**Product**

A powered walking exoskeleton for the legs. Rehabilitation clinics use it to train people who cannot stand or walk unaided. The wearer balances on crutches and a helper walks behind.

**Who buys it**

- Clinics that fit one machine to several wearers a day.
- Their own technicians repair it with hand tools and want few kinds of spare.

**Wearer and fit**

- Height 1.55 to 1.90 m, body mass up to 100 kg, own shoes
- Hip to knee 380 to 470 mm; knee to sole 440 to 550 mm; hips 340 to 440 mm wide
- One therapist sets these sizes without tools in 10 minutes, with the machine seated
- Padding comes off for washing

**Movement**

- Steps up to 500 mm long, one every 1.5 s
- Places a foot on a step 200 mm high
- Sits down and stands up, with the wearer's arms helping; hips and knees bend at least 95 degrees
- The toes must not drag

**Limits**

- Mass 25 kg
- Width up to 750 mm at any fit, for doorways
- 4 hours on a charge, at a mean 70 W
- The helper can pull with 300 N on each handle

**Safety**

- After an emergency stop or loss of power, the knees must not give way, even if software has failed
- The helper can then free the knees by hand
- IEC 60601-1 and IEC 80601-2-78 apply

**Duty and place**

- 1,000 hours a year for 5 years
- Indoors, dry floors, wiped down daily

**Volume and maker**

- 100 machines a year
- The maker is a medical equipment firm with its own assembly and test. Its suppliers cover moulding, casting, forging, welding, machining, sheet and tube work, additive manufacture, composites, springs, heat treatment, finishing, textiles and electronics.

The designer's answer:

**What the joints must carry**

The wearer's weight runs down his own bones to the foot plates. The frame carries itself, and supplies the torque that his muscles don't.

- Hip: the longest leg with its share of the machine is about 24 kg, centred 0.46 m below the hip. Held out level it needs 24 × 9.81 × 0.46 = 108 Nm; at 25 degrees, 46 Nm. I therefore ask for 110 Nm peak and 47 Nm rated.
- Knee: wearer and machine weigh about 1,260 N. On one leg, 110 Nm holds that load 87 mm behind the knee, which is about 20 degrees of bend with the longest leg. The gait must stand on a nearly straight knee.

**Fitting 110 Nm beside a thigh**

| Drive | At the limits | Result |
|---|---|---|
| Motor stacked on the reducer | Reducer lid 40.5 mm, windings 22.5 and two bearings 10 make 73 mm before encoder, brake and cover. Rated torque 0.66 × 100 × 0.7 = 46 Nm | Thick where the hands and crutches pass, and just short of torque |
| Screw actuator on a 50 mm crank | Over the hip's 129 degrees the lever falls to 21.5 mm, so 110 Nm needs 5.1 kN | High force at the ends of travel |
| Flat motor beside the joint, belt, strain-wave reducer | Shafts end at 52.5 mm. Rated torque 0.66 × 1.25 × 100 × 0.7 = 58 Nm | Chosen |

At peak the motor could give 184 Nm, so the controller must limit current to protect the reducer, whose peak is 110 Nm. The knee's 160 degrees a second turns its motor at 3,330 rpm. At 110 Nm the belt pulls about 82 N.

All four drives share one housing, with bolt patterns for both places. Both drives of a leg lie in the thigh, the knee's turned end for end, which keeps the shank light and slim. Each housing ends 184 mm from its axis, so two leave 2 mm between them at the shortest thigh, 370 mm.

The flexspline is clamped by six M5 screws on a 15 mm radius. With friction shims at 0.6 they need 110 / (0.015 × 0.6) = 12.2 kN together, a quarter of what bare faces at 0.15 would ask. A hardened pin in an arc slot stops each joint 0.4 degrees past its range.

**Ankles without motors**

Two more drives would add 470 g each in motor and reducer alone, at the worst end of the leg. A spring can keep the toes up. The foot, about 2.4 kg centred 70 mm ahead of the ankle, needs 1.7 Nm; the spring gives 4.4 Nm at a level foot. Its plunger presses on a steel rocker, and a screw on the other side sets the upward stop.

The foot's middle lies 62 mm inside the ankle. If only the frame holds the plate, as on a step's edge, 1,000 N asks 62 Nm of the sideways tilt. One 2.5 kN lever on two friction washers, 24 mm from the pivot, holds 2,500 × 2 × 0.6 × 0.024 = 72 Nm.

**One machine, many bodies**

- **Thigh, 370 to 490 mm:** a vee rail, clamped by one lever. Because there is only one, three 3 mm pins also drop 0.9 mm into notches 5 mm apart. If the wearer slumps into the harness, 1,260 N shared by the pins puts 233 MPa on the notches, since 0.3 mm of each pin's bite is chamfer; 7075-T6 yields at about 500.
- **Shank, 420 to 590 mm:** a bar in a sleeve under two 4 kN levers. A bare face at 0.15 would hold 1.2 kN, four times the machine's weight but just short of a slump's 1,260 N. A diamond-coated friction washer under each lever, between bar and sleeve, therefore raises the grip to 2 × 4,000 × 0.6 = 4.8 kN. The grip is to be tested, and so is the washers' wear from resetting. The strut leans in 11 degrees to bring the foot under the body.
- **Hips, 320 to 460 mm:** two slides, each wound by an M10 screw and clamped by two levers behind the pack, where the helper stands.
- **Hip tilt:** two levers and four friction washers hold 2 × 2,500 × 2 × 0.6 × 0.029 = 174 Nm, against an estimated 134 Nm on one foot, still to be tested. Bare faces would hold 44 Nm.

The hip arm has a solid beam about 42 × 20 mm under its cover. It is about nine times as stiff in twist as the 9 mm plate alone would be at that width.

The thigh cuff pushes with 110 / 0.165 = 667 N. Its band is rigid outside and behind, and soft on the inner side, where the legs pass. Carried from the outer side, the 5 mm band sees 57 Nm, or 177 MPa across a screw hole; 6061-T6 yields at about 275. The rated 47 Nm gives up to 76 MPa at every step, so fatigue at the hole still needs a sum. The shank cuff is sized for 870 N, 91 Nm at its 105 mm lever; the foot has to take the rest of a peak.

**Materials and processes at 100 a year**

| Pieces | Material | Process and what it asks |
|---|---|---|
| Drive housings, tilt blocks, back frame | 6061-T6 | Milled; the housing's bearing, reducer and motor seats are bored in one set-up |
| Drive lids | 6061-T6 | Turned, then milled; spigot and bearing seat in one chucking |
| Carriers, slides, hip arms, shank heads, ankle forks, feet | 7075-T6 | Milled; inside corners keep cutter radii |
| Thigh band; shank band | 6061-T6; 5052-H32 | Laser-cut flat, then rolled |
| Back plate | 7075-T6 | Laser-cut flat, then rolled |
| Chassis | 5052-H32 | Laser-cut, drilled and tapped |
| Output hubs | 42CrMo4 | Turned, then milled |
| Ankle rockers | 42CrMo4 | Milled; only the crowns are hardened |
| Drive shafts | Stainless 303 | Turned; non-magnetic around the encoder magnets |
| Width nuts; spring plungers | Phosphor bronze | Milled; turned |
| Covers and pack | PA12 | Sintered and painted; 200 thigh covers of a kind a year don't justify a mould |
| Handles | S235 tube, 22 × 1.5 mm | Bent |
| Liners, straps, corset | Fabric | Cut and sewn |

The foot plate is milled because a laser's edge could start cracks where it bends at every step. Thigh carriers are notched on both edges, and foot plates turn over, so each serves either leg.

Motors, reducers, bearings, belts, brakes, cam levers, batteries, contactor and computer are bought.

**Stopping without software**

The emergency button breaks a hard-wired line. The contactor opens, the spring-applied knee brakes close, and the shorted motors damp the hips. Each brake holds 0.8 × 125 = 100 Nm at the knee, and a lever at the front of the thigh frees it. Its detent can leave the brake open, so a start-up check must be added. Sitting down returns up to 1,260 N × 0.5 m = 630 J; a resistor good for 1,200 J in 5 s takes it when the supply rises above 31.5 V.

**Cables, assembly and repair**

One 7 mm cable serves each leg. It loops at the hip, and three thin leads fold in an S across the thigh slide, so they pay out over its 120 mm.

Drives are built and run on the bench, then joined into thighs. Shanks and hip arms bolt to the drive hubs, and the legs hang on the back frame. The legs' cables are then led into the pack and plugged in, and the pack's lid, width levers and corset follow.

To change a hip drive, the technician removes the cover, unplugs the cables, frees the supply cable's clip and undoes six M6 screws at the hub and four at the carrier. At the knee the thigh is first drawn out, so that the brake's hand lever clears the carrier, and the motor board comes off, as it covers the screws.

**Check against the brief**

- **Leg lengths and hip width:** met; the ranges above cover 380 to 470, 440 to 550 and 340 to 440 mm. With the longest shank the feet would overlap below about 355 mm hip width, so the hips are then tilted outward.
- **Fitting without tools:** met for the sizes asked. Ten minutes is to be tested: there are 22 cam levers, and each width screw takes 47 turns end to end. Ankle spring and stop need tools.
- **Washing:** met for cuff liners, shin pads and body pads, on hook-and-loop tape. Corset cloth and straps are riveted and can only be wiped.
- **Daily wiping:** aluminium is anodised and covers are painted, but the pack's 3 mm air slots can let fluid in and need a baffle.
- **Own shoes:** the heel cup is about 80 mm wide and leaves 284 mm to the plate's toe edge; the largest shoes must be measured against that.
- **Steps of 500 mm in 1.5 s:** the ranges and speeds allow it: an 820 mm leg needs 18 degrees each way, of the hip's 21 to the rear, and bending the knee 64 degrees and back takes 0.8 s; to be tested worn.
- **Step 200 mm high:** met for placing the foot; the shortest thigh needs about 63 degrees of the hip's 108. Raising the body needs the arms.
- **Sitting and standing:** the bend is met, with 108 degrees at the hip and 112 at the knee against 95. Both knees together hold the load only 175 mm behind them, so crutches must help; their share from the lowest seat is to be calculated before release.
- **Toes:** the spring holds them up, with 4.4 Nm against 1.7 at a level foot; their clearance in swing is to be tested worn.
- **Mass 25 kg:** missed. The estimate is 28.7 kg, to be weighed; stiff feet, ankles, cuffs and hip arms are the price of holding peak torque. No single piece saves 3.7 kg, and the knee locks, perhaps the batteries too, add to it, so I ask the buyer whether the clinics can handle a machine heavier than 28.7 kg.
- **Width 750 mm:** met, about 670 mm at the widest fit with hips tilted out.
- **4 hours:** missed with worn batteries. 2 × 25.55 V × 5.7 Ah = 291 Wh, or 4.2 hours at 70 W with new batteries. That leaves only 4% for ageing, so worn ones will fall short; the mean draw is to be tested. Each battery needs 280 / 0.8 / 51.1 = 6.9 Ah to last 4 hours at 80% of its capacity, and more if holding the knee locks open raises the draw; whether that takes more cells, and their mass, has to be worked out.
- **Handles, 300 N:** met for a pull to the rear, which at the tip gives 35 Nm and 76 MPa in the tube, where S235 yields at 235. A sideways pull twists the post on one M8 screw and a 4 mm dowel, and is to be tested.
- **Knees after a stop:** missed for a well-bent knee. On one longest leg the brake holds the whole load up to about 18 degrees; beyond that the crutches must take a share. Each knee needs a spring-applied lock between housing and shank head, also freed by hand, because the reducer's 110 Nm limits any brake on the motor. Its torque at the deepest loaded bend, and what cuffs and frame then bear, have to be worked out; it adds mass, and with the leg held out level the hip has only (110 − 108) / (9.81 × 0.49) = 0.4 kg to spare at the knee. Hips are damped, not locked, so the helper must steady the trunk.
- **Freeing the knees by hand:** a lever on each thigh opens the brake. The effort to free the lock under load, and to bend the knee against the reducer and the shorted motor, is to be tested.
- **Few spares, hand tools:** met by changing whole drives, one design for four joints, its stop pin pressed in for left or right; the knees add a brake and a lock. Stator and input shaft are bonded in, so a drive is not repaired inside with hand tools alone.
- **5,000 hours:** about 6 million steps a leg. The ankle springs must be shot peened for it, which isn't in the model yet. The life of reducers, belts, thigh bands and foot plates must be reckoned first; then all are to be tested.
- **Both standards:** to be tested.

**Legs that can still fold**

The model below still has knees held by the motor brakes alone and 5.7 Ah batteries. The knee locks, batteries that last 4 hours when worn, and the buyer's answer on mass hold up its release, as do the brakes' start-up check, the pack's baffle, the springs' peening and the sums and tests still open above. Even new 5.7 Ah batteries last only if the mean draw, with the locks held open, stays below 291 / 4 = 73 W.

design.py (build123d, millimetres) builds the pieces and their assembly, and ends with product, the parts list, where each made piece names the folder of its shop programs. Its other words: bodies: what moves as one, the first standing still; joins: how the copies of a body hold; joints: a tree, each at 0 in the pose drawn; stops: copies that meet at the end of a range; couples: gears, screws, belts and cables; followers: pushed along until they touch; springs: their two ends; cables: drawn only; order: each copy with the way it comes from, and how far; show: about six seconds of the product at work; carries: the load of its use; yearly: how many are made in a year; spec: the ratings, loads, sizes and flows of such a product; drives: what moves each axis; tools: tool points with their payload; balances: it walks, flies, swims or balances. Part 1 of 4:

FILE: design.py
"""Powered walking exoskeleton: driven hips and knees, sprung ankles, and slides that fit it to its wearer."""

import functools
from collections import defaultdict, namedtuple
from math import acos, atan2, cos, degrees, hypot, pi, radians, sin, sqrt, tan

from build123d import *


# ---------------------------------------------------------------- fitting and pose
HIP_WIDTH, HIP_WIDTHS = 390, (320, 460)  # between the inner faces of the legs
THIGH, THIGHS = 410, (370, 490)  # hip to knee
SHANK, SHANKS = 475, (420, 590)  # knee to insole
HIP_RANGE, KNEE_RANGE, ANKLE_RANGE = (-21, 108), (-2, 112), (-25, 15)  # flexion and toes up count as plus
HIP_TILTS, FOOT_TILTS = (-3, 4), (-5, 15)  # inward counts as plus
BACK_TRAVEL = 30  # each way
THIGH_CUFF_TRAVEL, THIGH_CUFF_STEP = (-10, 40), 10  # rearward
SHANK_CUFF_REARWARD, SHANK_CUFF_INWARD = (-25, 15), (-23, 7)
LEFT, RIGHT = 1, -1
WEARER = Rot(0, 0, -90)  # X to the wearer's left, Y rearward; the machine walks toward -x
POSE = {LEFT: (5, 55, 12), RIGHT: (11, 26, 15)}

# ---------------------------------------------------------------- drive unit, four alike: Z outward along the joint, X toward the motor
LINK, LINK_R = 9, 46  # the hip arm's and the shank head's disc
CASE_R, CASE_LIP, CASE_UNDER, CASE_TOP = 46, 1, 4, 36.5
CASE_END, TAIL_END, TAIL_UNDER, TAIL_FLOOR, TAIL_ROOM, TAIL_NECK = 125, 184, 18, 26, 28, 141
MOTOR_AT = 86.5  # a 282 belt of 3 pitch on 40 and 32 teeth has 0.8 of slack for the tensioner
ROLLER_ID, ROLLER_OD, ROLLER_TOP = 45, 70, 14  # crossed roller bearing 45 x 70 x 10
HUB_FLANGE, HUB_PILOT, HUB_FLOOR, SEAL_OD = 52, 18, 12.5, 62
GEAR_D, GEAR_PCD, GEAR_BOLTS, GEAR_RATIO = 85, 79, 12, 100  # flat strain wave set, size 25
CUP_UNDER, CUP_BOSS, CUP_PILOT, SPLINE_UNDER, GEAR_TOP = 16.5, 19.5, 20, 26.5, 33.5
WAVE_UNDER, WAVE_TOP, WAVE_BORE = 27, 33.3, 24
SHIM, SHAFT_FLOAT = 0.5, 0.2  # friction shims on both sides of the clamp disc; the front bearings float on their shafts' shoulders
NIP, SPACER_UNDER = 0.04, ROLLER_TOP + SHIM  # the shims at the crossed roller bearing are chosen, in steps of 0.02, to nip each of its rings by so much
LID_UNDER, LID_TOP, LID_BOSS, MOTOR_LID_D = 34.5, 37.5, 40.5, 82
O_RING_R = 35.25  # O-ring 69 x 1.5
STATOR_D, STACK_UNDER, STACK_TOP, ROTOR_BORE, ROTOR_UNDER, ROTOR_TOP = 69, 15, 25, 30, 13.7, 26.4
REAR_BEARING_AT, FRONT_BEARING_AT, PILOT_BEARING_AT = 6.5, 34.5, 14.3
REAR_SEAT, FRONT_SEAT, PILOT_SEAT = ((outside - 0.01) / 2 for outside in (19, 21, 16))  # N7 seats of bearings 6800, 6801 and 688
PULLEY_AT, PULLEY_WIDTH, BELT_WIDTH, BELT_BACK, SHAFT_TOP = 41, 11.4, 9, 1.2, 52.5
BIG_TEETH, SMALL_TEETH, BELT_PITCH, FLAT_AT = 40, 32, 3, 5.4
TENSIONER_AT, TENSIONER_D = (46, 24.2), 24  # it presses the belt 6 in
SENSOR_AT, SENSOR_POSTS = 54.5, (-26, MOTOR_AT - 26, MOTOR_AT + 26)
BRAKE_D, BRAKE_LENGTH, BRAKE_FLAT = 48, 13, 3.4
RELEASE_REACH, RELEASE_TURN, RELEASE_STUB = 52, 40, 10  # the brake's hand lever, at the front of the thigh
STOP_R, STOP_ANGLE, STOP_REACH, STOP_SLOT = GEAR_PCD / 2, 55, 4.5, 5.6  # a hardened pin meets the end of its slot 0.4 degrees past the range
DRIVER_AT, DRIVER_SIZE, DRIVER_HOLES = 158.5, (50, 74), (42, 64)
GAP_PAD, PCB, PIN_RELIEF = 0.5, 1.6, (3, 12, 32)  # ledge and pad keep clear of the pins of the socket above: at, length, out to
DRIVER_TOP, SENSOR_END = CASE_TOP + GAP_PAD + PCB, 127


def ring(radius, count, first=0, centre=(0, 0)):
    return [(centre[0] + radius * cos(radians(first + 360 * k / count)), centre[1] + radius * sin(radians(first + 360 * k / count))) for k in range(count)]


def polar(radius, angle):
    return ring(radius, 1, angle)[0]


def pairs(*points):
    """Each point and its twin across X."""
    return [(x, side * y) for x, y in points for side in (1, -1)]


def corners(width, height, centre=(0, 0)):
    return [(centre[0] + i * width / 2, centre[1] + j * height / 2) for i in (-1, 1) for j in (-1, 1)]


GEAR_SCREWS = ring(GEAR_PCD / 2, GEAR_BOLTS, 15)
LINK_BOLTS, CUP_BOLTS, WAVE_SCREWS = ring(17, 6), ring(15, 6, 30), ring(15, 4, 45)
LINK_DOWELS = CUP_BOLTS[1::3]
MOTOR_LID_SCREWS, BRAKE_SCREWS = ring(37.8, 4, 45), ring(18, 3, 60)
COVER_SCREWS_NEAR, COVER_SCREWS_FAR = pairs((34, 41)), pairs((135, 42))
CARRIER_BOLTS, CARRIER_DOWELS = pairs((57, 35), (113, 35)), pairs((85, 40.3))
TAIL_BOLTS, TAIL_DOWELS = pairs((143, 17), (174, 17)), pairs((158.5, 17))

# ---------------------------------------------------------------- thigh: X from the hip toward the knee
RAIL_UNDER, RAIL_TOP, RAIL_HALF, RAIL_BEVEL = -9, 3.5, 38, 8  # the vee rail of thigh and back
CARRIER_START, CARRIER_NECK, CARRIER_END, CARRIER_BEVEL_AT = 49, 122, 321, 131
KEEL_START, KEEL_HALF, KEEL_UNDER, FORK_FLOOR = 194, 28, -12.5, -9.5  # it passes under the knee brake and stiffens the fork
SLIDE_START, SLIDE_END, SLIDE_HALF, SLIDE_TOP, SLIDE_STOP = 133, 244, 37.5, 17, 238  # from the knee
JAW_AT, JAW_LENGTH, JAW_OUTER, JAW_UNDER, JAW_STUD, JAW_DOWELS = 206, 64, 46, -7, 10, (-20, 20)
JAW_PLAY, JAW_BITE = 0.3, 0.02  # at the rail's edge and at its flank
TICK, TICK_DEPTH, STEP = 1.5, 0.3, 5
INDEX_PINS, INDEX_Z, INDEX_BITE, NOTCH = (17, 22, 27), 1.25, 0.9, (3.2, 2.8)  # three pins of the front jaw drop into notches of the rail
NOTCHES = range(THIGHS[0] - JAW_AT - INDEX_PINS[-1], THIGHS[1] - JAW_AT - INDEX_PINS[0] + 1, STEP)
CAM_R, CAM_LIFT, WASHER = 8, 1.6, 1.6
LOCK_SPRING_D, LOCK_WIRE, LOCK_COILS, LOCK_FREE, LOCK_FITTED = 9.2, 0.8, 2, 9, 4.8
COVER_WALL, COVER_SKIRT, COVER_FACET, COVER_CREASE = 2.2, 19, 18, 7
GUARD_UNDER, GUARD_SLOT, POINT_GUARD = 46, 11, -50  # ribs in the covers keep fingers from the belts; the sensor cable passes the slot
HIP_COVER_HALF, UPPER_COVER_HALF, UPPER_COVER_END, UPPER_COVER_TOP = 57, 53, 340, 63.5
KNEE_COVER_HALF, KNEE_COVER_END, KNEE_COVER_TOP, KNEE_POINT = 50, 170, 60.5, 16  # the point's radius; its flanks lie at 45 degrees
CUFF_AT, CUFF_KNOB, CUFF_STOP = 165, (68, 5), (59, -6)  # index plunger and stop screw: rearward, and across the cuff bar
HOLDER, HOLDER_HALF, HOLDER_ENDS, HOLDER_LIPS, HOLDER_BRIDGE = 8, 27.5, (-38, 77), 42, 54
CUFF_BAR, CUFF_RIB, CUFF_BAR_ENDS, CUFF_RIB_END = (30, 4), (22, 12.5), (-44, 85), 14  # a T: width and height of its flange and its rib
HOLDER_SCREWS, BAND_SCREWS = corners(40, 42), (-27, -3)

# ---------------------------------------------------------------- shank: the strut leans inward from the knee
LEAN, STRUT_AT = 11, 30
SLEEVE_START, SLEEVE_END, SLEEVE_INNER, SLEEVE_FLOOR, SLEEVE_OUTER = 74, 303, -9, 5, 11
SLEEVE_HALVES, BAR_WIDTH, BAR_INNER, BAR_TOP, BAR_END = (25, 19), 26, -8.5, 66, 19
SLEEVE_BOLTS, SHANK_STUDS, SHANK_COVER_SCREWS = pairs((84, 19), (119, 19)), (256, 292), (150, 226)
WEDGE_START, HEAD_END, SHANK_CUFF_AT, SHANK_CUFF_LEVERS = 71, 124, 105, (-35, 35)
HEAD_EAR, EAR_HALF, EAR_REACH = 6, 12, 45
SHANK_COVER = (132, 300, 6)  # from, to, height
FORK_BOLTS, ANKLE_ON_BAR = (-40, -27), -2

# ---------------------------------------------------------------- ankle and foot: X down from the ankle pin, Z outward
ANKLE_HEIGHT, ANKLE_PIN, ANKLE_BUSH, FORK_HALF, FORK_THICK, FORK_GAP, FORK_TOP = 90, 12, 14, 34.5, 30, 14.1, -47
ANKLE_PIN_LENGTH, RING_AT, RING_GROOVE = 33, FORK_THICK + 0.2, (11.5, 1.1)  # from under the head; groove for a ring DIN 471 12
DUCT_AT, DUCT_D, PLUG_D, PLUG_LENGTH, STOP_THREAD, DUCT_THREAD, STOP_BORE = 23.5, 17, 18, 5, 8, 15, (12, 40)
ROCKER_THICK, ROCKER_HALF, ROCKER_EYE, CROWN_AT, CROWN_R = 12, 16, 10.5, (20, 22), 6  # each shoulder has a hardened crown


def crown(turn):
    """How far below the pin the top of a shoulder lies when it has risen by so many degrees."""
    return CROWN_AT[0] * cos(radians(turn)) - CROWN_AT[1] * sin(radians(turn)) - CROWN_R


FORK_ROOF = crown(-ANKLE_RANGE[0])
PLUNGER_LENGTH, PLUNGER_FLOOR, PLUNGER_BORE = 34, 2, 15
SPRING_D, SPRING_WIRE, SPRING_COILS, SPRING_FREE = 14.6, 2.6, 11.5, 62.5  # 4.4 Nm at a level foot, 7.4 with the toe 10 degrees down
FOOT_PIVOT, FOOT_STUD, GRIP_WASHER, LUG_PLAY = 60, 36, 0.2, 0.05  # the foot tilts at the root of its lugs, and the lever clamps their free ends
SOLE, FOOT_PLATE, INSOLE, BRACKET, LUG = 4, 8, 4, 8, 4
INSOLE_TOP = SOLE + FOOT_PLATE + INSOLE
FOOT_CENTRE, HEEL, TOE = -62, 74, -214
FOOT_OUTLINE = [(-106, HEEL, 42), (-40, HEEL, 40), (19, 42, 10), (19, -42, 10), (-12, -62, 30), (-9, -145, 160), (-28, TOE, 42), (-108, TOE, 42), (-114, -135, 160), (-110, -25, 200)]
FOOT_WINDOWS = [(-184, 21), (-150, 21), (-116, 14), (34, 21)]  # pairs, 28 long: along the foot, width; the plate is solid where it bends most
BRACKET_HALF, LUG_HALF, LUG_CREST, CREST_HALF = 38, 17, ANKLE_HEIGHT - FOOT_STUD + 9, 12
BRACKET_SCREWS = corners(20, 60)
FOOT_STRAPS = {"Instep strap": (-60, 82), "Midfoot strap": (-111, 62), "Toe strap": (-160, 46)}  # along the foot, height
STRAP_RIVETS, HEEL_CUP_AT, HEEL_CUP_R = 35, 30, 43
HEEL_RIVETS = [polar(33, angle) for angle in (10, 90, 170)]

# ---------------------------------------------------------------- hip arm: X rearward from the hip, Y up, Z outward
PIVOT, PIVOT_Z, TILT_FACE, TILT_STUDS, TILT_SLEEVE = 110, 22, 205, 29, 16
BLOCK_LENGTH, BLOCK_HALF, BLOCK_TOP = 39, 36, 38
BLOCK_BOLTS, BLOCK_DOWELS = corners(18, 44, (-21, 0)), pairs((-21, 9))  # from the pivot on the tilt face
ARM_COVER_OUTLINE, ARM_COVER_TOP, ARM_COVER_EDGE = [(20, -17, 18), (232, 71, 28), (232, 161, 28), (150, 161, 70), (5, 45, 18)], 56, 16
ARM_COVER_SCREWS, ARM_WEB, ARM_BEAM = [(66, 77), (150, 50), (116, 114)], 3, 11
ARM_BEAM_OUTLINE = [(55, 8, 4), (164, 70, 4), (164, 119, 4), (32, 46, 4)]  # a solid beam, 42 x 20, bears the twist of standing on one leg
ARM_RECESS = [(51, 62, 5.5), (160, 122, 5.5), (160, 141, 5.5), (133, 141, 50), (51, 76, 5.5)]
TILT_KNOB_AT, TILT_KNOB, LUG_UNDER, LUG_TOP, LUG_END = 208.5, 40, 64, 80, 214  # the knob and its lug stay outside the circle of the width crank
POST_D, POST_LENGTH, HANDLE_AT, HANDLE_D, HANDLE_WALL, POST_DOWEL = 32, 108, 88, 22, 1.5, 11.5
HANDLE_RISE, HANDLE_BEND, HANDLE_R, HANDLE_TIP, GRIP_START = 77, 48, 44, 60, 40

# ---------------------------------------------------------------- back: X sideways, Y up from the hips, Z rearward from the chassis
CHASSIS_AT, CHASSIS = 197, 3
PELVIC_LENGTH, PELVIC_HEIGHT, PELVIC_THICK, PELVIC_EARS = 189, 50, 20, 12
PELVIC_POCKETS = pairs(*((-159 + 19 * k, 14) for k in range(7)))  # round, so that the ribs between them bear the twist of each stride
PELVIC_POCKET_D, PELVIC_FLOOR = 15, 2
BEAM_HALF, BEAM_HEIGHT, BEAM_THICK, BEAM_FLOOR, WIDTH_STUDS = 131, 68, 14, TILT_FACE - CHASSIS_AT, (83, 119)
BEAM_SCREWS, GUIDE_BOLTS = corners(202, 30, (0, PIVOT)), corners(50, 30)
CLAMP_POST, CLAMP_POST_D, CLAMP_POST_WALL, WIDTH_STUD = 74, 14, 3, 105  # the width levers lie behind the pack, where the helper stands
SCREW_AT, SCREW_Z, SCREW_COLLAR, SCREW_END, CRANK_PIN, SCREW_LEAD = 56, 36, 112, 150, 140, 1.5
NUT_LENGTH, NUT_SCREWS, SCREW_BLOCK = 22, (6, 16), 14
GUIDE_LENGTH, GUIDE_THICK, BACK_RAIL = 70, 24, (-65, 150)
PACK_HALF, PACK_BOTTOM, PACK_TOP, PACK_CORNER, PACK_WALL = 136, -48, 274, 20, 2.2
PACK_FRONT, PACK_REAR_LOW, PACK_REAR_HIGH = -9, 88, 106
PACK_SCREWS = corners(240, 284, (0, 113))
BATTERY, BATTERY_AT, BATTERY_PAD, BATTERY_BUFFER, STRAP_SHEET = (92, 72, 60), (64, 4), 2, 7, 1.5  # 7 x 2 cells of 18650
BOARD_SIZE, BOARD_HOLES, BOARD_AT, BOARD_POST, COMPUTER_POST = (72, 100), (64, 92), (72, 202), 10, 20  # Pico-ITX
CONTACTOR_AT, CONTACTOR_SCREWS = 198, (-32, 32)
RESISTOR_AT, RESISTOR_HOLES = 252, [(-19.85, 10.7), (19.85, -10.7)]  # aluminium-housed, size 50 W
BUTTON_Z = 68
BUTTONS = {"Emergency button": (0, 22), "Stop button": (-48, 19), "Power button": (48, 19), "Charge socket": (-92, 16)}  # across, panel hole
BUS_CABLE, CLIP, CLIP_REACH, GROMMET_HOLE = 7, 1, 8, 20  # a leg's cable and its P-clips; its plug passes the grommet's hole
BUS_AT, BUS_OUT, BLOCK_CLIP = (PIVOT + BLOCK_HALF + CLIP + BUS_CABLE / 2, 18), 20.5, -21  # where it leaves the pack, and its clip on the tilt block


# ---------------------------------------------------------------- connectors
def row(count, pitch, hole=0):
    return [(pitch * (k - (count - 1) / 2), hole) for k in range(count)]


Connector = namedtuple("Connector", "series width height socket plug pins")
"""The socket's length, how far the plug stands out of it, and each pin's place across it with its hole in the board."""
CONNECTORS = {"Bus": Connector("latching hybrid 2+3, 30 A, 60 A peak", 18, 6, 10, 8, [(-6.5, 2), (-1.5, 2), (2.6, 0.8), (4.6, 0.8), (6.6, 0.8)]),
              "Motor": Connector("MR30, 3 poles, 15 A, 30 A peak", 13.5, 6, 10, 8, row(3, 3.5, 1.8)),
              "Battery": Connector("XT60, 30 A, 60 A peak", 16, 8.5, 10, 12, row(2, -7.2, 4.4)),
              "Sensor": Connector("JST GH, 7 poles, 1 A", 12, 4.3, 5, 2, row(7, 1.25)), "Brake": Connector("JST GH, 2 poles, 1 A", 6, 4.3, 5, 2, row(2, 1.25)),
              "Signal": Connector("JST PH, 4 poles, 2 A", 10, 4.5, 6, 2, row(4, 2, 0.75)), "Link": Connector("JST PH, 8 poles, 2 A", 18, 4.5, 6, 2, row(8, 2, 0.75))}
Socket = namedtuple("Socket", "kind x y facing under", defaults=(None, False))
"""A lying socket has its mouth at x, y and faces that many degrees from X; an upright one stands there."""
SOCKETS = {
    "Motor board": {"left supply": Socket("Bus", -25, -17, 180), "right supply": Socket("Bus", -25, 17, 180), "next drive": Socket("Bus", PIN_RELIEF[0] + 5, -22.5, 0),
                    "sensors": Socket("Sensor", -20, 0, 0), "motor": Socket("Motor", -8, -10, 180, True), "brake": Socket("Brake", -9, 21, 0, True)},
    "Sensor board": {"sensors": Socket("Sensor", SENSOR_END, 0, 0)},
    "Power board": {"right battery": Socket("Battery", 16, -38), "left battery": Socket("Battery", -16, -38), "contactor": Socket("Battery", -20, -8),
                    "right leg": Socket("Bus", 20, 8), "left leg": Socket("Bus", -20, 8), "coil": Socket("Signal", -26, 24), "charger": Socket("Motor", 14, -10),
                    "emergency stop": Socket("Signal", -4, 42), "power button": Socket("Signal", 18, 42), "controller": Socket("Link", -18, 34),
                    "resistor": Socket("Motor", -27, -17)},
    "Controller board": {"power board": Socket("Link", 18, 34), "stop button": Socket("Signal", -14, 20), "computer": Socket("Signal", 18, 44)},
}


def socket_pins(spot):
    """Place on the board and hole of each pin."""
    size, across = CONNECTORS[spot.kind], 0 if spot.facing is None else spot.facing + 90
    middle = ring(0 if spot.facing is None else size.socket / 2, 1, across + 90, (spot.x, spot.y))[0]
    return [(ring(distance, 1, across, middle)[0], hole) for distance, hole in size.pins]


# ---------------------------------------------------------------- corset and cuffs
CORSET_AT, CORSET_UNDER, CORSET_HEIGHT, CORSET_FLAT, CORSET_SIDE, CORSET_R = 28, 85, 198, 42, 18.5, 105
PADDING, SHIN_PAD, CORSET_CLOTH, WEBBING, BACK_PLATE, BUCKLE_HALF, BUCKLE_POCKET = 6, 8, 3, 1.5, 3, 18, 7
BELTS_AT, BACKING_HEIGHT, BELT_HEIGHT, BELT_LOOPS = (123, 245), 66, 38, ((40,), (22, 76))  # loops: degrees from the front
BACK_SCREWS = pairs((-10, 20), (135, 20))

Strip = namedtuple("Strip", "start heading runs thickness height corner holes", defaults=(0, ()))
"""Bent or rolled stock, by its middle line: runs are lengths and (radius, degrees); holes are (from, to, across, diameter) along that line."""
Cuff = namedtuple("Cuff", "half corner legs height straps front sheet")
THIGH_CUFF = Cuff(88, 78, 36, 84, 29, 56, 5)
THIGH_WRAP = 12  # the thigh's band ends so many degrees into the inner corner, short of the middle at hip width 320; the inner side is liner and straps, which close on any thigh
SHANK_CUFF = Cuff(67, 48, 16, 70, 20, 44, 4)
CUFF_STRAP, STRAP_LAP, LAP_RIVETS, CUFF_STUDS = 25, 30, (8, 22), (-12, 12)
SHANK_CUFF_CENTRE = (-120, 22)  # outward and rearward from the shank head
CUFF_BRACKET, CUFF_BRACKET_ARM, CUFF_BRACKET_HEIGHT = 11, 7, 32  # along the shank head, and behind the calf


def run_length(runs):
    return sum(run[0] * radians(abs(run[1])) if isinstance(run, tuple) else run for run in runs)


def cuff_runs(cuff, inset, wrap=90):
    """From the front of the outer leg round the back."""
    leg = cuff.legs + cuff.half - cuff.corner
    return [leg, (cuff.corner - inset, 90), 2 * (cuff.half - cuff.corner), (cuff.corner - inset, wrap), leg if wrap == 90 else STRAP_LAP]


def cuff_band(cuff, more, wrap=90):
    runs = cuff_runs(cuff, cuff.sheet / 2, wrap)
    length = run_length(runs)
    rivets = [(s, s, side * cuff.straps, 4.1) for lap in LAP_RIVETS for s in (lap, length - lap) for side in (1, -1)]
    return Strip((cuff.half - cuff.sheet / 2, -cuff.legs), 90, runs, cuff.sheet, cuff.height, 5, rivets + more(length))


def band_end(inset):
    """Where the thigh's band ends, so far inside its outer face."""
    cuff, turn = THIGH_CUFF, radians(THIGH_WRAP)
    r, centre = cuff.corner - inset, cuff.half - cuff.corner
    return -centre - r * sin(turn) - STRAP_LAP * cos(turn), centre + r * cos(turn) - STRAP_LAP * sin(turn)


def inner_side(inset, side, front):
    """On from the end of the thigh's band: round to the inner side at this X, and forward to this Y."""
    (x, y), turn = band_end(inset), radians(THIGH_WRAP)
    r = (x - side) / (1 - sin(turn))
    return [(r, 90 - THIGH_WRAP), y - r * cos(turn) - front]


def cuff_liner(cuff, wrap=90):
    inset = cuff.sheet + PADDING / 2
    runs = cuff_runs(cuff, inset, wrap) + (inner_side(inset, PADDING / 2 - cuff.half, -cuff.legs) if wrap < 90 else [])
    return Strip((cuff.half - inset, -cuff.legs), 90, runs, PADDING, cuff.height + 8, 10)


def inner_thigh_strap():
    cuff, x = THIGH_CUFF, THIGH_CUFF.half + WEBBING / 2
    runs = [STRAP_LAP, *inner_side(-WEBBING / 2, -x, cuff.front - cuff.half), (cuff.front, 90), x - cuff.front - BUCKLE_HALF + BUCKLE_POCKET]
    return Strip(ring(STRAP_LAP, 1, THIGH_WRAP, band_end(-WEBBING / 2))[0], 180 + THIGH_WRAP, runs, WEBBING, CUFF_STRAP, 0, [(s, s, 0, 4.1) for s in LAP_RIVETS])


def shin_pad():
    """Behind both straps and their buckles: a weak knee presses forward here."""
    cuff, x = SHANK_CUFF, SHANK_CUFF.half + WEBBING / 2 - SHANK_CUFF.front
    r = cuff.front - (WEBBING + SHIN_PAD) / 2
    return Strip((x + r, cuff.front - cuff.half + 5), -90, [5, (r, -90), 2 * x, (r, -90), 5], SHIN_PAD, cuff.height + 20, 4)


def cuff_strap(cuff):
    x, start = cuff.half + WEBBING / 2, STRAP_LAP - cuff.legs
    runs = [start + cuff.half - cuff.front, (cuff.front, -90), x - cuff.front - BUCKLE_HALF + BUCKLE_POCKET]
    return Strip((x, start), -90, runs, WEBBING, CUFF_STRAP, 0, [(s, s, 0, 4.1) for s in LAP_RIVETS])


def foot_strap(height):
    side, start, heel, crown = 47, 26, 3, 28
    runs = [side - heel - start, (heel, 90), height - heel - crown - WEBBING / 2, (crown, 90), side - crown - BUCKLE_HALF + BUCKLE_POCKET]
    return Strip((start, WEBBING / 2), 0, runs, WEBBING, BELT_HEIGHT, 0, [(STRAP_RIVETS - start, STRAP_RIVETS - start, 0, 4.1)])


def round_waist(radius, start, rest, thickness, height, corner=0):
    """From the rear corner of the corset, start degrees past its back, round the left side. Its rear end is riveted to the back plate."""
    at = (CORSET_FLAT + radius * sin(radians(start)), CORSET_SIDE + radius * cos(radians(start)))
    rivets = [(s, s, across, 4.1) for angle in WING_RIVETS for s in [radius * radians(angle - start)] for across in RIVET_ROWS]
    return Strip(at, -start, [(radius, start - 90), 2 * CORSET_SIDE, *rest], thickness, height, corner, rivets)


def corset_half():
    r = CORSET_R - CORSET_CLOTH / 2
    rivets = [(s, s, across, 4.1) for angle in WING_RIVETS for s in [CORSET_FLAT - 1 + r * radians(angle)] for across in CORSET_RIVETS]
    return Strip((1, CORSET_SIDE + r), 0, [CORSET_FLAT - 1, (r, -90), 2 * CORSET_SIDE, (r, -90), CORSET_FLAT - 1], CORSET_CLOTH, CORSET_HEIGHT, 0, rivets)


def back_plate():
    r = WING_R + BACK_PLATE / 2
    runs = [(r, -WING), 2 * CORSET_FLAT, (r, -WING)]
    middle = run_length(runs) / 2
    holes = [(s, s, across, 4.1) for angle in WING_RIVETS for side in (1, -1) for s in [middle + side * (CORSET_FLAT + r * radians(angle))] for across in CORSET_RIVETS]
    holes += [(middle + y, middle + y, PIVOT + x - CORSET_UNDER - CORSET_HEIGHT / 2, 5.5) for x, y in BACK_SCREWS] + [(middle - 12, middle + 12, 0, 56)]
    return Strip((-CORSET_FLAT - r * sin(radians(WING)), CORSET_SIDE + r * cos(radians(WING))), WING, runs, BACK_PLATE, CORSET_HEIGHT - 4, 12, holes)


def battery_strap():
    t, r = STRAP_SHEET, 1.5 * STRAP_SHEET
    side, top = BATTERY[0] / 2 + 1.5, BATTERY[2] + BATTERY_PAD - 0.5
    leg, foot = top - 2 * r, BATTERY_SCREWS + 4.5 - side - r
    runs = [foot, (r, 90), leg, (r, -90), 2 * (side - r), (r, -90), leg, (r, 90), foot]
    return Strip((-side - r - foot, t / 2), 0, runs, t, 50, 3, [(s, s, across, 3.4) for s in (4.5, run_length(runs) - 4.5) for across in BATTERY_ROWS])


WING, WING_R, WING_RIVETS, RIVET_ROWS = 34, CORSET_R + 2 * WEBBING, (13, 26), (-10, 10)  # four rivets with washers clamp each belt, its backing and the cloth to a wing
CORSET_RIVETS = [height + across - CORSET_UNDER - CORSET_HEIGHT / 2 for height in BELTS_AT for across in RIVET_ROWS]
BATTERY_SCREWS, BATTERY_ROWS = 58.5, (-15, 15)
BACKING_R, BELT_R = CORSET_R + WEBBING / 2, CORSET_R + 1.5 * WEBBING
STRIPS = {
    "Thigh band": cuff_band(THIGH_CUFF, lambda length: [(THIGH_CUFF.legs + x, THIGH_CUFF.legs + x, 0, 6.6) for x in BAND_SCREWS], THIGH_WRAP),
    "Shank band": cuff_band(SHANK_CUFF, lambda length: [(length / 2 + x, length / 2 + x, 0, 5) for x in CUFF_STUDS]),
    "Thigh liner": cuff_liner(THIGH_CUFF, THIGH_WRAP), "Shank liner": cuff_liner(SHANK_CUFF), "Shin pad": shin_pad(),
    "Thigh strap": cuff_strap(THIGH_CUFF), "Inner thigh strap": inner_thigh_strap(), "Shank strap": cuff_strap(SHANK_CUFF),
    "Battery clamp": battery_strap(), "Corset half": corset_half(), "Back plate": back_plate(),
    **{name: foot_strap(height) for name, (_, height) in FOOT_STRAPS.items()},
    "Upper belt backing": round_waist(BACKING_R, 1, [(BACKING_R, -90), 14], WEBBING, BACKING_HEIGHT, 12),
    "Lower belt backing": round_waist(BACKING_R, 1, [(BACKING_R, -82)], WEBBING, BACKING_HEIGHT, 12),
    "Waist belt": round_waist(BELT_R, 4, [(BELT_R, -90), CORSET_FLAT - BUCKLE_HALF + BUCKLE_POCKET], WEBBING, BELT_HEIGHT),
}


def strut_length(setting):
    """Knee to ankle along the leaning strut."""
    return (setting - ANKLE_HEIGHT + INSOLE_TOP) / cos(radians(LEAN))


STRUT = Pos(0, 0, STRUT_AT) * Rot(0, LEAN, 0)
ANKLE_AT = (STRUT * Pos(strut_length(SHANK), 0, ANKLE_ON_BAR)).position
BAR_IN_FORK = Rot(0, LEAN, 0) * Pos(0, 0, -ANKLE_ON_BAR)
HIP_HEIGHT = ANKLE_HEIGHT + THIGH * cos(radians(POSE[RIGHT][0])) + ANKLE_AT.X * cos(radians(POSE[RIGHT][1] - POSE[RIGHT][0]))
PIVOT_OUT = HIP_WIDTH / 2 + LINK + PIVOT_Z  # from the middle of the back
WIDTH_TRAVEL = tuple((width - HIP_WIDTH) / 2 for width in HIP_WIDTHS)


# ================================================================ sketch objects and features
UP, DOWN = (0, 0, 1), (0, 0, -1)
PITCH = {3: 0.5, 4: 0.7, 5: 0.8, 6: 1, 8: 1.25, 10: 1.5, 18: 1}  # M18 is the fine thread
Drilled = namedtuple("Drilled", "at way d depth kind through sink bore")
DRILLED, _open = {}, []


def piece(make):
    """Builds a piece once, and keeps the list of its holes."""
    @functools.cache
    @functools.wraps(make)
    def once(*sizes):
        _open.append([])
        part = make(*sizes)
        DRILLED[(make.__name__, *sizes)] = _open.pop()
        return part
    return once


def level(z):
    return Plane.XY.offset(z)


def broken(points, chamfer):
    """A closed outline; a third number rounds that corner, or chamfers it."""
    ends = []
    for before, here, after in zip([points[-1], *points], points, [*points[1:], points[0]]):
        at, size = Vector(*here[:2]), here[2] if len(here) > 2 else 0
        a, b = (Vector(*before[:2]) - at).normalized(), (Vector(*after[:2]) - at).normalized()
        half = radians(a.get_angle(b)) / 2
        reach = size if chamfer else size / tan(half)
        crest = at + (a + b).normalized() * (size / sin(half) - size) if size and not chamfer else None
        ends.append((at + a * reach, crest, at + b * reach))
    edges = []
    for (start, crest, end), following in zip(ends, ends[1:] + ends[:1]):
        if (end - start).length > 1e-6:
            edges.append(Edge.make_line(start, end) if crest is None else Edge.make_three_point_arc(start, crest, end))
        if (following[0] - end).length > 1e-6:
            edges.append(Edge.make_line(end, following[0]))
    return facing_up(Face(Wire(edges)))


def facing_up(face):
    return face if face.normal_at().Z > 0 else -face


class Outline(BaseSketchObject):
    """Corners (x, y) or (x, y, radius)."""
    def __init__(self, *points, mode=Mode.ADD):
        super().__init__(broken(points, False), mode=mode)


class Profile(BaseSketchObject):
    """Half section of a turned piece: (radius, z) or (radius, z, chamfer)."""
    def __init__(self, *points, mode=Mode.ADD):
        super().__init__(broken(points, True), mode=mode)


class Patch(BaseSketchObject):
    """A rectangle between two x and two y, with rounded corners."""
    def __init__(self, x0, x1, y0, y1, radius=0, mode=Mode.ADD):
        super().__init__(broken([(x0, y0, radius), (x1, y0, radius), (x1, y1, radius), (x0, y1, radius)], False), mode=mode)


def mirrored(*half):
    """An outline from its half at +Y."""
    return [*half, *[(x, -y, *rest) for x, y, *rest in reversed(half)]]


def revolved(*points):
    return Solid.revolve(Plane.XZ * broken(points, True), 360, Axis.Z)


def holes(points, way, d, depth, z=0, kind="drill", through=False, sink=0, bore=None):
    """Drilled, bored, tapped or reamed holes from points on a face; sink: countersink for that screw; bore: counterbore (diameter, depth)."""
    r, cone = d / 2, tan(radians(31))
    if sink:
        mouth = [(1.12 * sink, 0), (r, r - 1.12 * sink)]
    elif bore:
        mouth = [(bore[0] / 2, 0), (bore[0] / 2, -bore[1]), (r, -bore[1])]
    else:
        mouth = [(r + 0.3, 0), (r, -0.3)] if kind == "ream" else [(r, 0)]
    pilot, more = {"drill": (r, 0), "bore": (r, 0), "tap": (r - PITCH.get(d, 0) / 2, 2 * PITCH.get(d, 0)), "ream": (r - 0.1, 0.7)}[kind]
    floor = [(0, -depth)] if through else [(pilot, -depth), (pilot, -depth - more)] * bool(more) + [(0, -depth - more - pilot * cone)]
    tool = revolved((0, 0), *mouth, (r, -depth), *floor)
    spots = [Vector(*point) if len(point) == 3 else Vector(*point, z) for point in points]
    add([Plane(spot, z_dir=-Vector(way)).location * tool for spot in spots], mode=Mode.SUBTRACT)
    _open[-1] += [Drilled(spot, Vector(way), d, depth, kind, through, sink, bore) for spot in spots]


def ticks(points, z, way, length=5, turn=90):
    """The marks of a scale, engraved in the face at z."""
    with BuildSketch(level(z)) as marks:
        with Locations(*points):
            SlotOverall(length, TICK, rotation=turn)
    extrude(marks.sketch, amount=TICK_DEPTH, dir=way, mode=Mode.SUBTRACT)


def along(strip, distance):
    """The place on a strip's middle line: X along it, Z across it."""
    at = Pos(*strip.start) * Rot(0, 0, strip.heading)
    for run in strip.runs:
        done = min(distance, run_length([run]))
        if isinstance(run, tuple):
            r = run[0] if run[1] > 0 else -run[0]
            at = at * Pos(0, r) * Rot(0, 0, degrees(done / r)) * Pos(0, -r)
        else:
            at = at * Pos(done, 0)
        distance -= done
    return at


def bent(name):
    """The strip of that name, with its holes, slots and rounded corners."""
    strip, edges, done = STRIPS[name], [], 0
    t, half, r = strip.thickness, strip.height / 2, strip.corner
    beside = lambda s, side: (along(strip, s) * Pos(0, side * t / 2)).position
    for run in strip.runs:
        a, b = done, done + run_length([run])
        for side in (1, -1):
            edges.append(Edge.make_three_point_arc(beside(a, side), beside((a + b) / 2, side), beside(b, side)) if isinstance(run, tuple)
                         else Edge.make_line(beside(a, side), beside(b, side)))
        done = b
    edges += [Edge.make_line(beside(s, 1), beside(s, -1)) for s in (0, done)]
    with BuildPart() as part:
        extrude(Face(Wire(edges)), amount=half, both=True)
        for start, end, across, d in strip.holes:
            with BuildSketch(Plane(along(strip, (start + end) / 2) * Pos(0, 0, across) * Rot(90, 0, 0))):
                SlotCenterToCenter(end - start, d) if end > start else Circle(d / 2)
            extrude(amount=t, both=True, mode=Mode.SUBTRACT)
        for s, way in ((r / 2, -1), (done - r / 2, 1)) if r else ():
            with BuildSketch(Plane(along(strip, s) * Rot(90, 0, 0))):
                Patch(-way * r / 2, way * r, -half - 1, half + 1)
                Patch(-way * 2 * r, way * r / 2, -half, half, r, mode=Mode.SUBTRACT)
                Patch(0, way * r / 2 + way * 0.5, r - half, half - r, mode=Mode.SUBTRACT)
            extrude(amount=t + 1, both=True, mode=Mode.SUBTRACT)
    return part.part


# ================================================================ drive unit
@piece
def make_drive_housing():
    with BuildPart() as housing:
        with BuildSketch(level(CASE_UNDER)):
            Circle(CASE_R)
            Outline(*mirrored((0, CASE_R), (TAIL_NECK, CASE_R, 3), (TAIL_NECK + 9, SLIDE_HALF, 10), (TAIL_END, SLIDE_HALF, 4)))
        extrude(amount=CASE_TOP - CASE_UNDER)
        with BuildSketch(level(CASE_LIP)):
            Circle(CASE_R)
        extrude(amount=CASE_UNDER - CASE_LIP)
        with BuildSketch(level(CASE_UNDER)):  # the thigh slide passes under the tail
            Patch(CASE_END, TAIL_END + 1, -50, 50)
        extrude(amount=TAIL_UNDER - CASE_UNDER, mode=Mode.SUBTRACT)
        with BuildSketch(Plane.XZ):  # seats of seal, crossed roller bearing and reducer
            Profile((0, 0), (SEAL_OD / 2, 0), (SEAL_OD / 2, CASE_UNDER), (ROLLER_OD / 2, CASE_UNDER), (ROLLER_OD / 2, SPACER_UNDER, 0.5), (GEAR_D / 2, SPACER_UNDER),
                    (GEAR_D / 2, CASE_TOP, 0.5), (GEAR_D / 2 + 1, CASE_TOP), (0, CASE_TOP + 1))
        revolve(axis=Axis.Z, mode=Mode.SUBTRACT)
        with BuildSketch(Plane.XZ.shift_origin((MOTOR_AT, 0, 0))):  # seats of rear bearing, stator and lid
            Profile((0, 0), (8, 0), (8, REAR_BEARING_AT), (REAR_SEAT, REAR_BEARING_AT), (REAR_SEAT, REAR_BEARING_AT + 5, 0.5), (22, REAR_BEARING_AT + 5), (22, 8),
                    (33.5, 8), (33.5, STACK_UNDER), (STATOR_D / 2, STACK_UNDER), (STATOR_D / 2, GEAR_TOP, 0.5), (MOTOR_LID_D / 2, GEAR_TOP), (MOTOR_LID_D / 2, CASE_TOP, 0.5),
                    (MOTOR_LID_D / 2 + 1, CASE_TOP), (0, CASE_TOP + 1))
        revolve(axis=Axis((MOTOR_AT, 0, 0), UP), mode=Mode.SUBTRACT)
        with BuildSketch(level(TAIL_FLOOR)):  # the motor board bridges this room
            Patch(DRIVER_AT - 27, TAIL_END + 10, -TAIL_ROOM, TAIL_ROOM, 5.5)
            Patch(MOTOR_AT + 25, DRIVER_AT, -16, 18)  # way for the motor's leads and their loop
            at, length, out = PIN_RELIEF
            Patch(DRIVER_AT + at - length / 2, DRIVER_AT + at + length / 2, -out, 0, 3.2)
        extrude(amount=12, mode=Mode.SUBTRACT)
        with BuildSketch(level(TAIL_UNDER)):
            Patch(TAIL_NECK, TAIL_END - 5, -9, 9, 5.5)
        extrude(amount=TAIL_FLOOR - TAIL_UNDER, mode=Mode.SUBTRACT)
        with BuildSketch(level(CASE_UNDER)):  # way for the brake's lead
            Patch(MOTOR_AT + 21, CASE_END + 5, -3, 3, 2.6)
        extrude(amount=3.5, mode=Mode.SUBTRACT)
        holes([(CASE_END + 5, 0)], UP, 8, TAIL_FLOOR - TAIL_UNDER, TAIL_UNDER, through=True)
        holes(GEAR_SCREWS, UP, 3, SPACER_UNDER - CASE_LIP, CASE_LIP, "tap", through=True)
        holes([polar(STOP_R, side * STOP_ANGLE) for side in (1, -1)], UP, 5, SPACER_UNDER - CASE_LIP, CASE_LIP, "ream", through=True)
        holes([(MOTOR_AT + x, y) for x, y in BRAKE_SCREWS], UP, 3, 7.5, CASE_UNDER, "tap", through=True)
        holes(CARRIER_BOLTS, UP, 6, 14, CASE_UNDER, "tap")
        holes(CARRIER_DOWELS, UP, 6, 6, CASE_UNDER, "ream")
        holes(COVER_SCREWS_NEAR, UP, 3.4, CASE_TOP - CASE_UNDER, CASE_UNDER, through=True, bore=(6, 3.5))
        holes(COVER_SCREWS_FAR, UP, 3.4, CASE_TOP - TAIL_UNDER, TAIL_UNDER, through=True, bore=(6, 3.5))
        holes([(MOTOR_AT + x, y) for x, y in MOTOR_LID_SCREWS], DOWN, 3, 7.5, GEAR_TOP, "tap")
        holes([TENSIONER_AT], DOWN, 5, 10, CASE_TOP, "tap")
        holes(corners(*DRIVER_HOLES, (DRIVER_AT, 0)), DOWN, 3, 7, CASE_TOP, "tap")
        holes(TAIL_BOLTS, DOWN, 6.6, TAIL_FLOOR - TAIL_UNDER, TAIL_FLOOR, through=True, sink=6)
        holes(TAIL_DOWELS, DOWN, 6, TAIL_FLOOR - TAIL_UNDER, TAIL_FLOOR, "ream", through=True)
    return housing.part


@piece
def make_output_hub():
    top = ROLLER_TOP - SHIM  # the clamp disc bears on the bearing's inner ring, and through a friction shim on the hub
    with BuildPart() as hub:
        with BuildSketch(Plane.XZ):
            Profile((0, -3), (HUB_PILOT / 2 - 0.01, -3, 0.5), (HUB_PILOT / 2 - 0.01, 0), (HUB_FLANGE / 2, 0, 0.3), (HUB_FLANGE / 2, CASE_UNDER + NIP, 0.3),
                    (ROLLER_ID / 2, CASE_UNDER + NIP), (ROLLER_ID / 2, top, 0.5), (CUP_PILOT / 2 - 0.01, top), (CUP_PILOT / 2 - 0.01, PILOT_BEARING_AT + 5, 0.4), (PILOT_SEAT, PILOT_BEARING_AT + 5, 0.4),
                    (PILOT_SEAT, PILOT_BEARING_AT), (6.5, PILOT_BEARING_AT), (6.5, HUB_FLOOR), (0, HUB_FLOOR))
        revolve(axis=Axis.Z)
        holes([(0, 0)], UP, 4.03, 15.5, -3, "ream", through=True)
        holes(LINK_BOLTS, UP, 6, top, 0, "tap", through=True)
        holes(CUP_BOLTS, DOWN, 5, 8, top, "tap")
        holes(LINK_DOWELS, UP, 6, 4, 0, "ream")
    return hub.part


@piece
def make_clamp_disc():
    with BuildPart() as disc:
        with BuildSketch():
            Circle(HUB_FLANGE / 2)
            with Locations(*CUP_BOLTS):
                Circle(2.75, mode=Mode.SUBTRACT)
            Circle(CUP_PILOT / 2 + 0.15, mode=Mode.SUBTRACT)
        extrude(amount=CUP_UNDER - SHIM - ROLLER_TOP)
    return disc.part


def o_ring_groove(z, way):
    """Face groove for an O-ring of 1.5 cord."""
    with BuildSketch(level(z)) as groove:
        Circle(O_RING_R + 1)
        Circle(O_RING_R - 1, mode=Mode.SUBTRACT)
    extrude(groove.sketch, amount=1.2, dir=way, mode=Mode.SUBTRACT)


@piece
def make_spline_spacer():
    with BuildPart() as spacer:
        with BuildSketch(Plane.XZ):
            Profile((32.5, SPACER_UNDER, 0.3), (GEAR_D / 2 - 0.04, SPACER_UNDER, 0.5), (GEAR_D / 2 - 0.04, SPLINE_UNDER, 0.3), (32.5, SPLINE_UNDER, 0.3))
        revolve(axis=Axis.Z)
        o_ring_groove(SPLINE_UNDER, DOWN)
        holes(GEAR_SCREWS, DOWN, 3.4, SPLINE_UNDER - SPACER_UNDER, SPLINE_UNDER, through=True)
    return spacer.part


def lid_profile(outside, rim):
    """A lid with the seat of a 6801 bearing."""
    return [(rim, GEAR_TOP), (outside, GEAR_TOP, 0.4), (outside, LID_TOP, 0.3), (14, LID_TOP), (14, LID_BOSS, 0.3), (9, LID_BOSS), (9, FRONT_BEARING_AT + 5),
            (FRONT_SEAT, FRONT_BEARING_AT + 5), (FRONT_SEAT, LID_UNDER, 0.3), (rim, LID_UNDER)]


@piece
def make_reducer_lid():
    with BuildPart() as lid:
        with BuildSketch(Plane.XZ):
            Profile(*lid_profile(GEAR_D / 2 - 0.05, 32.5))
        revolve(axis=Axis.Z)
        o_ring_groove(GEAR_TOP, UP)
        holes(GEAR_SCREWS, UP, 3.4, LID_TOP - GEAR_TOP, GEAR_TOP, through=True)
        holes([(SENSOR_POSTS[0], 0)], UP, 3.4, LID_TOP - LID_UNDER, LID_UNDER, through=True, sink=3)
    return lid.part


@piece
def make_motor_lid():
    with BuildPart() as lid:
        with BuildSketch(Plane.XZ):
            Profile(*lid_profile(MOTOR_LID_D / 2 - 0.05, 34))
        revolve(axis=Axis.Z)
        holes(MOTOR_LID_SCREWS, UP, 3.4, LID_TOP - GEAR_TOP, GEAR_TOP, through=True)
        holes([(x - MOTOR_AT, 0) for x in SENSOR_POSTS[1:]], UP, 3.4, LID_TOP - LID_UNDER, LID_UNDER, through=True, sink=3)
    return lid.part


def flat(at, z0, z1):
    """A flat on a shaft, facing +Y."""
    with BuildSketch(level(z0)) as side:
        Patch(-8, 8, at, at + 3)
    extrude(side.sketch, amount=z1 - z0, mode=Mode.SUBTRACT)


@piece
def make_input_shaft():
    """It slides into both bearings, whose inner rings no tool can back, and retaining compound holds it."""
    pilot, seat = 4 - 0.01, 6 - 0.01
    with BuildPart() as shaft:
        with BuildSketch(Plane.XZ):
            Profile((2.5, PILOT_BEARING_AT), (pilot, PILOT_BEARING_AT, 0.3), (pilot, PILOT_BEARING_AT + 5), (5, PILOT_BEARING_AT + 5), (5, WAVE_UNDER - 3), (20, WAVE_UNDER - 3, 0.3),
                    (20, WAVE_UNDER, 0.3), (WAVE_BORE / 2 - 0.01, WAVE_UNDER), (WAVE_BORE / 2 - 0.01, WAVE_TOP, 0.4), (7.2, WAVE_TOP), (7.2, FRONT_BEARING_AT - SHAFT_FLOAT),
                    (seat, FRONT_BEARING_AT - SHAFT_FLOAT), (seat, SHAFT_TOP, 0.5), (2.5, SHAFT_TOP))
        revolve(axis=Axis.Z)
        flat(FLAT_AT, PULLEY_AT, SHAFT_TOP)
        holes(WAVE_SCREWS, UP, 3.4, 3, WAVE_UNDER - 3, through=True, sink=3)
    return shaft.part


@piece
def make_motor_shaft():
    end = CASE_UNDER - BRAKE_LENGTH + 2
    with BuildPart() as shaft:
        with BuildSketch(Plane.XZ):
            Profile((0, end), (4, end, 0.5), (4, REAR_BEARING_AT - 1), (5, REAR_BEARING_AT - 1, 0.4), (5, REAR_BEARING_AT + 5), (6.2, REAR_BEARING_AT + 5), (6.2, ROTOR_UNDER),
                    (ROTOR_BORE / 2 - 0.02, ROTOR_UNDER, 0.5), (ROTOR_BORE / 2 - 0.02, ROTOR_TOP), (16.5, ROTOR_TOP), (16.5, ROTOR_TOP + 1.6, 0.3), (7.2, ROTOR_TOP + 1.6),
                    (7.2, FRONT_BEARING_AT - SHAFT_FLOAT), (6, FRONT_BEARING_AT - SHAFT_FLOAT), (6, SHAFT_TOP, 0.5), (3.05, SHAFT_TOP), (3.05, SHAFT_TOP - 2.5), (0, SHAFT_TOP - 2.5))
        revolve(axis=Axis.Z)
        flat(FLAT_AT, PULLEY_AT, SHAFT_TOP)
        flat(BRAKE_FLAT, end, CASE_UNDER)
    return shaft.part


@piece
def make_encoder_rod():
    """Brings the output's angle through the input shaft to the sensor board."""
    with BuildPart() as rod:
        with BuildSketch(Plane.XZ):
            Profile((0, -3), (2, -3, 0.3), (2, SHAFT_TOP - 3), (0, SHAFT_TOP - 3))
        revolve(axis=Axis.Z)
    return rod.part


def circuit_board(x0, x1, width, thickness, screws, sockets=()):
    with BuildPart() as board:
        with BuildSketch():
            Patch(x0, x1, -width / 2, width / 2, 3)
            with Locations(*screws):
                Circle(1.6, mode=Mode.SUBTRACT)
            for at, hole in [pin for spot in sockets for pin in socket_pins(spot) if pin[1] > 1]:  # the power pins
                with Locations(at):
                    Circle(hole / 2, mode=Mode.SUBTRACT)
        extrude(amount=thickness)
    return board.part


@piece
def make_sensor_board():
    return circuit_board(SENSOR_POSTS[0] - 5, SENSOR_END, 20, 1, [(x, 0) for x in SENSOR_POSTS])


@piece
def make_motor_board():
    return circuit_board(-DRIVER_SIZE[0] / 2, DRIVER_SIZE[0] / 2, DRIVER_SIZE[1], PCB, corners(*DRIVER_HOLES), SOCKETS["Motor board"].values())


@piece
def make_gap_pad():
    at, length, out = PIN_RELIEF
    with BuildPart() as pad:
        with BuildSketch():
            Patch(-DRIVER_SIZE[0] / 2, DRIVER_SIZE[0] / 2, -4, 4, 2)
            Patch(-at - length / 2, at + length / 2, DRIVER_HOLES[1] / 2 - out, 8, 2, mode=Mode.SUBTRACT)
            with Locations((-DRIVER_HOLES[0] / 2, 0), (DRIVER_HOLES[0] / 2, 0)):
                Circle(1.7, mode=Mode.SUBTRACT)
        extrude(amount=GAP_PAD)
    return pad.part


# ================================================================ thigh
def rail_bevels(start, end):
    """Both edges of a vee rail, as a 90 degree cutter leaves them."""
    tip = RAIL_UNDER + RAIL_BEVEL + 0.5
    for y in (RAIL_HALF + 0.5, -RAIL_HALF - 0.5):
        add(Solid.extrude(Plane.YZ.offset(start) * broken([(y, tip), (y - 9, tip - 9), (y + 9, tip - 9)], True), (end - start, 0, 0)), mode=Mode.SUBTRACT)
        add(Pos(start, y, tip - 9) * Rot(0, 0, 180) * Solid.make_cone(9, 0, 9), mode=Mode.SUBTRACT)

@piece
def make_thigh_carrier():
    first, last = (length - SLIDE_STOP for length in THIGHS)
    brake, nearest = BRAKE_D / 2 + 1, THIGHS[0] - MOTOR_AT
    with BuildPart() as carrier:
        with BuildSketch(level(RAIL_UNDER)):
            Outline(*mirrored((CARRIER_START, CASE_R, 5), (CARRIER_NECK, CASE_R, 2), (CARRIER_NECK, RAIL_HALF, 5.5), (CARRIER_END, RAIL_HALF, 2)))
        extrude(amount=CASE_UNDER - RAIL_UNDER)
        with BuildSketch(level(KEEL_UNDER)):
            Patch(KEEL_START, CARRIER_END, -KEEL_HALF, KEEL_HALF, 1)
        extrude(amount=RAIL_UNDER - KEEL_UNDER)
        with BuildSketch(level(FORK_FLOOR)):  # the fork passes the knee brake
            Patch(nearest - brake, CARRIER_END + 2 * brake, -brake, brake, brake - 0.5)
        extrude(amount=20, mode=Mode.SUBTRACT)
        with BuildSketch(level(KEEL_UNDER)):
            with Locations(((first + last) / 2, 0)):  # the stop pin runs here, and keeps the rail off the index pins while the lock is open
                SlotCenterToCenter(last - first - 0.2, 6.2)
            Patch(nearest - RELEASE_STUB / 2 - 1, CARRIER_END + 10, -RELEASE_STUB / 2 - 1, RELEASE_STUB / 2 + 1, 5.5)
        extrude(amount=20, mode=Mode.SUBTRACT)
        with BuildSketch(level(RAIL_TOP)):
            Patch(CASE_END, CARRIER_END + 1, -50, 50)
        extrude(amount=1, mode=Mode.SUBTRACT)
        with BuildSketch(level(RAIL_UNDER + 1.5)):  # shuts in the end of the hip's motor shaft
            with Locations((MOTOR_AT, 0)):
                Circle(24)
        extrude(amount=15, mode=Mode.SUBTRACT)
        with BuildSketch(level(FORK_FLOOR)):
            for side in (1, -1):
                Patch(KEEL_START + 3, 252, side * 7, side * brake, 5.5)
        extrude(amount=20, mode=Mode.SUBTRACT)
        rail_bevels(CARRIER_BEVEL_AT, CARRIER_END + 1)
        with BuildSketch(level(RAIL_UNDER)):  # in both edges, so that it serves either leg
            with Locations(*pairs(*((x, RAIL_HALF) for x in NOTCHES))):
                SlotOverall(2 * NOTCH[1], NOTCH[0], rotation=90)
        extrude(amount=15, mode=Mode.SUBTRACT)
        ticks([(length - JAW_AT + JAW_LENGTH / 2, KEEL_HALF - 3) for length in range(THIGHS[0], THIGHS[1] + 1, STEP)], KEEL_UNDER, UP, 4)
        holes(CARRIER_BOLTS, UP, 6.6, CASE_UNDER - RAIL_UNDER, RAIL_UNDER, through=True, sink=6)
        holes(CARRIER_DOWELS, DOWN, 6, 6.5, CASE_UNDER, "ream")
        holes([(CUFF_AT + y, x) for x, y in HOLDER_SCREWS], UP, 5, RAIL_TOP - RAIL_UNDER, RAIL_UNDER, "tap", through=True)
    return carrier.part


def jaw_seats(at):
    """A stud and two guide pins for a jaw on each side."""
    for side in (1, -1):
        holes([(at, side * SLIDE_HALF, JAW_STUD)], (0, -side, 0), 6, 14, kind="tap")
        holes([(at + x, side * SLIDE_HALF, JAW_STUD) for x in JAW_DOWELS], (0, -side, 0), 6, 8, kind="ream")


@piece
def make_thigh_slide():
    with BuildPart() as slide:
        with BuildSketch(level(RAIL_TOP)):
            Patch(SLIDE_START, SLIDE_END, -SLIDE_HALF, SLIDE_HALF, 3)
            Patch(TAIL_END + 3, SLIDE_STOP - 7, -18, 18, 6, mode=Mode.SUBTRACT)
        extrude(amount=TAIL_UNDER - RAIL_TOP)
        with BuildSketch(level(SLIDE_TOP)):
            Patch(TAIL_END, SLIDE_END + 1, -40, 40)
        extrude(amount=2, mode=Mode.SUBTRACT)
        holes(TAIL_BOLTS, DOWN, 6, TAIL_UNDER - RAIL_TOP, TAIL_UNDER, "tap", through=True)
        holes(TAIL_DOWELS, DOWN, 6, 6, TAIL_UNDER, "ream")
        holes([(SLIDE_STOP, 0)], UP, 6, 8, RAIL_TOP, "ream")
        jaw_seats(JAW_AT)
    return slide.part


def vee_jaw():
    """Rocks on its heel, and its vee draws the rail onto the slide."""
    back, flank = RAIL_HALF + JAW_PLAY, RAIL_HALF - RAIL_BEVEL - RAIL_UNDER + JAW_BITE
    with BuildPart() as jaw:
        with BuildSketch(Plane.YZ):
            Outline((JAW_OUTER, JAW_UNDER), (JAW_OUTER, SLIDE_TOP), (SLIDE_HALF, SLIDE_TOP), (SLIDE_HALF, SLIDE_TOP - 2.5), (back, SLIDE_TOP - 2.5), (back, back - flank),
                    (flank + JAW_UNDER + 1, JAW_UNDER + 1), (flank + JAW_UNDER + 1, JAW_UNDER))
        extrude(amount=JAW_LENGTH / 2, both=True)
        with BuildSketch(Plane.XZ):
            Patch(-JAW_LENGTH / 2, JAW_LENGTH / 2, JAW_UNDER, SLIDE_TOP, 1)
        extrude(amount=-50, mode=Mode.INTERSECT)
        holes([(0, JAW_OUTER, JAW_STUD)], (0, -1, 0), 6.6, JAW_OUTER - back, through=True)
        holes([(x, JAW_OUTER, JAW_STUD) for x in JAW_DOWELS], (0, -1, 0), 6.1, JAW_OUTER - back, through=True)
    return jaw.part


@piece
def make_clamp_jaw():
    return vee_jaw()


@piece
def make_index_jaw():
    """The thigh's front jaw: a spring lifts it when the lever opens. Its three pins stand at the end toward the hip."""
    with BuildPart() as jaw:
        add(vee_jaw())
        with BuildSketch(Plane.XZ.offset(-SLIDE_HALF - LOCK_FITTED)):
            with Locations((0, JAW_STUD)):
                Circle(5)
        extrude(amount=LOCK_FITTED, mode=Mode.SUBTRACT)
        holes([(end * x, RAIL_HALF + JAW_PLAY, INDEX_Z) for x in INDEX_PINS for end in (1, -1)], (0, 1, 0), 3, 6 - INDEX_BITE - JAW_PLAY, kind="ream")
    return jaw.part


def coil(outside, wire, length):
    with BuildPart() as spring:
        with BuildSketch():
            Circle(outside / 2)
            Circle(outside / 2 - wire, mode=Mode.SUBTRACT)
        extrude(amount=length)
    return spring.part


@piece
def make_lock_spring():
    return coil(LOCK_SPRING_D, LOCK_WIRE, LOCK_FITTED)


def faceted(plan, top, wall=0):
    """A thigh cover's outside, or the room in it: upright skirts, a facet all round and a flat face. plan(inset) gives the outline."""
    shoulder, lean = top - COVER_FACET - wall * tan(pi / 8), COVER_FACET - wall * (1 - tan(pi / 8))
    with BuildPart() as body:
        loft([level(z) * broken(plan(inset), False) for z, inset in ((COVER_SKIRT - bool(wall), wall), (shoulder, wall), (top - wall, wall + lean))], ruled=True)
        end = body.part.bounding_box().max.X
        fillet([edge for edge in body.edges() if edge.bounding_box().min.Z > shoulder - 0.1 and edge.bounding_box().size.Z < 0.1 and edge.center().X < end - 1], COVER_CREASE - wall)
    return body.part


def cover_bosses():
    """Four bosses with heat-set inserts, taken out of the room inside a cover."""
    with BuildSketch(level(CASE_TOP)) as bosses:
        for x, y in COVER_SCREWS_NEAR + COVER_SCREWS_FAR:
            with Locations((x, y * 1.2)):
                SlotCenterToCenter(abs(y) * 0.4, 9, rotation=90)
    extrude(bosses.sketch, amount=30, mode=Mode.SUBTRACT)


def insert_holes(points, z):
    with Locations(*[(x, y, z) for x, y in points]):
        Cylinder(2, 7.5, align=(Align.CENTER, Align.CENTER, Align.MIN), mode=Mode.SUBTRACT)
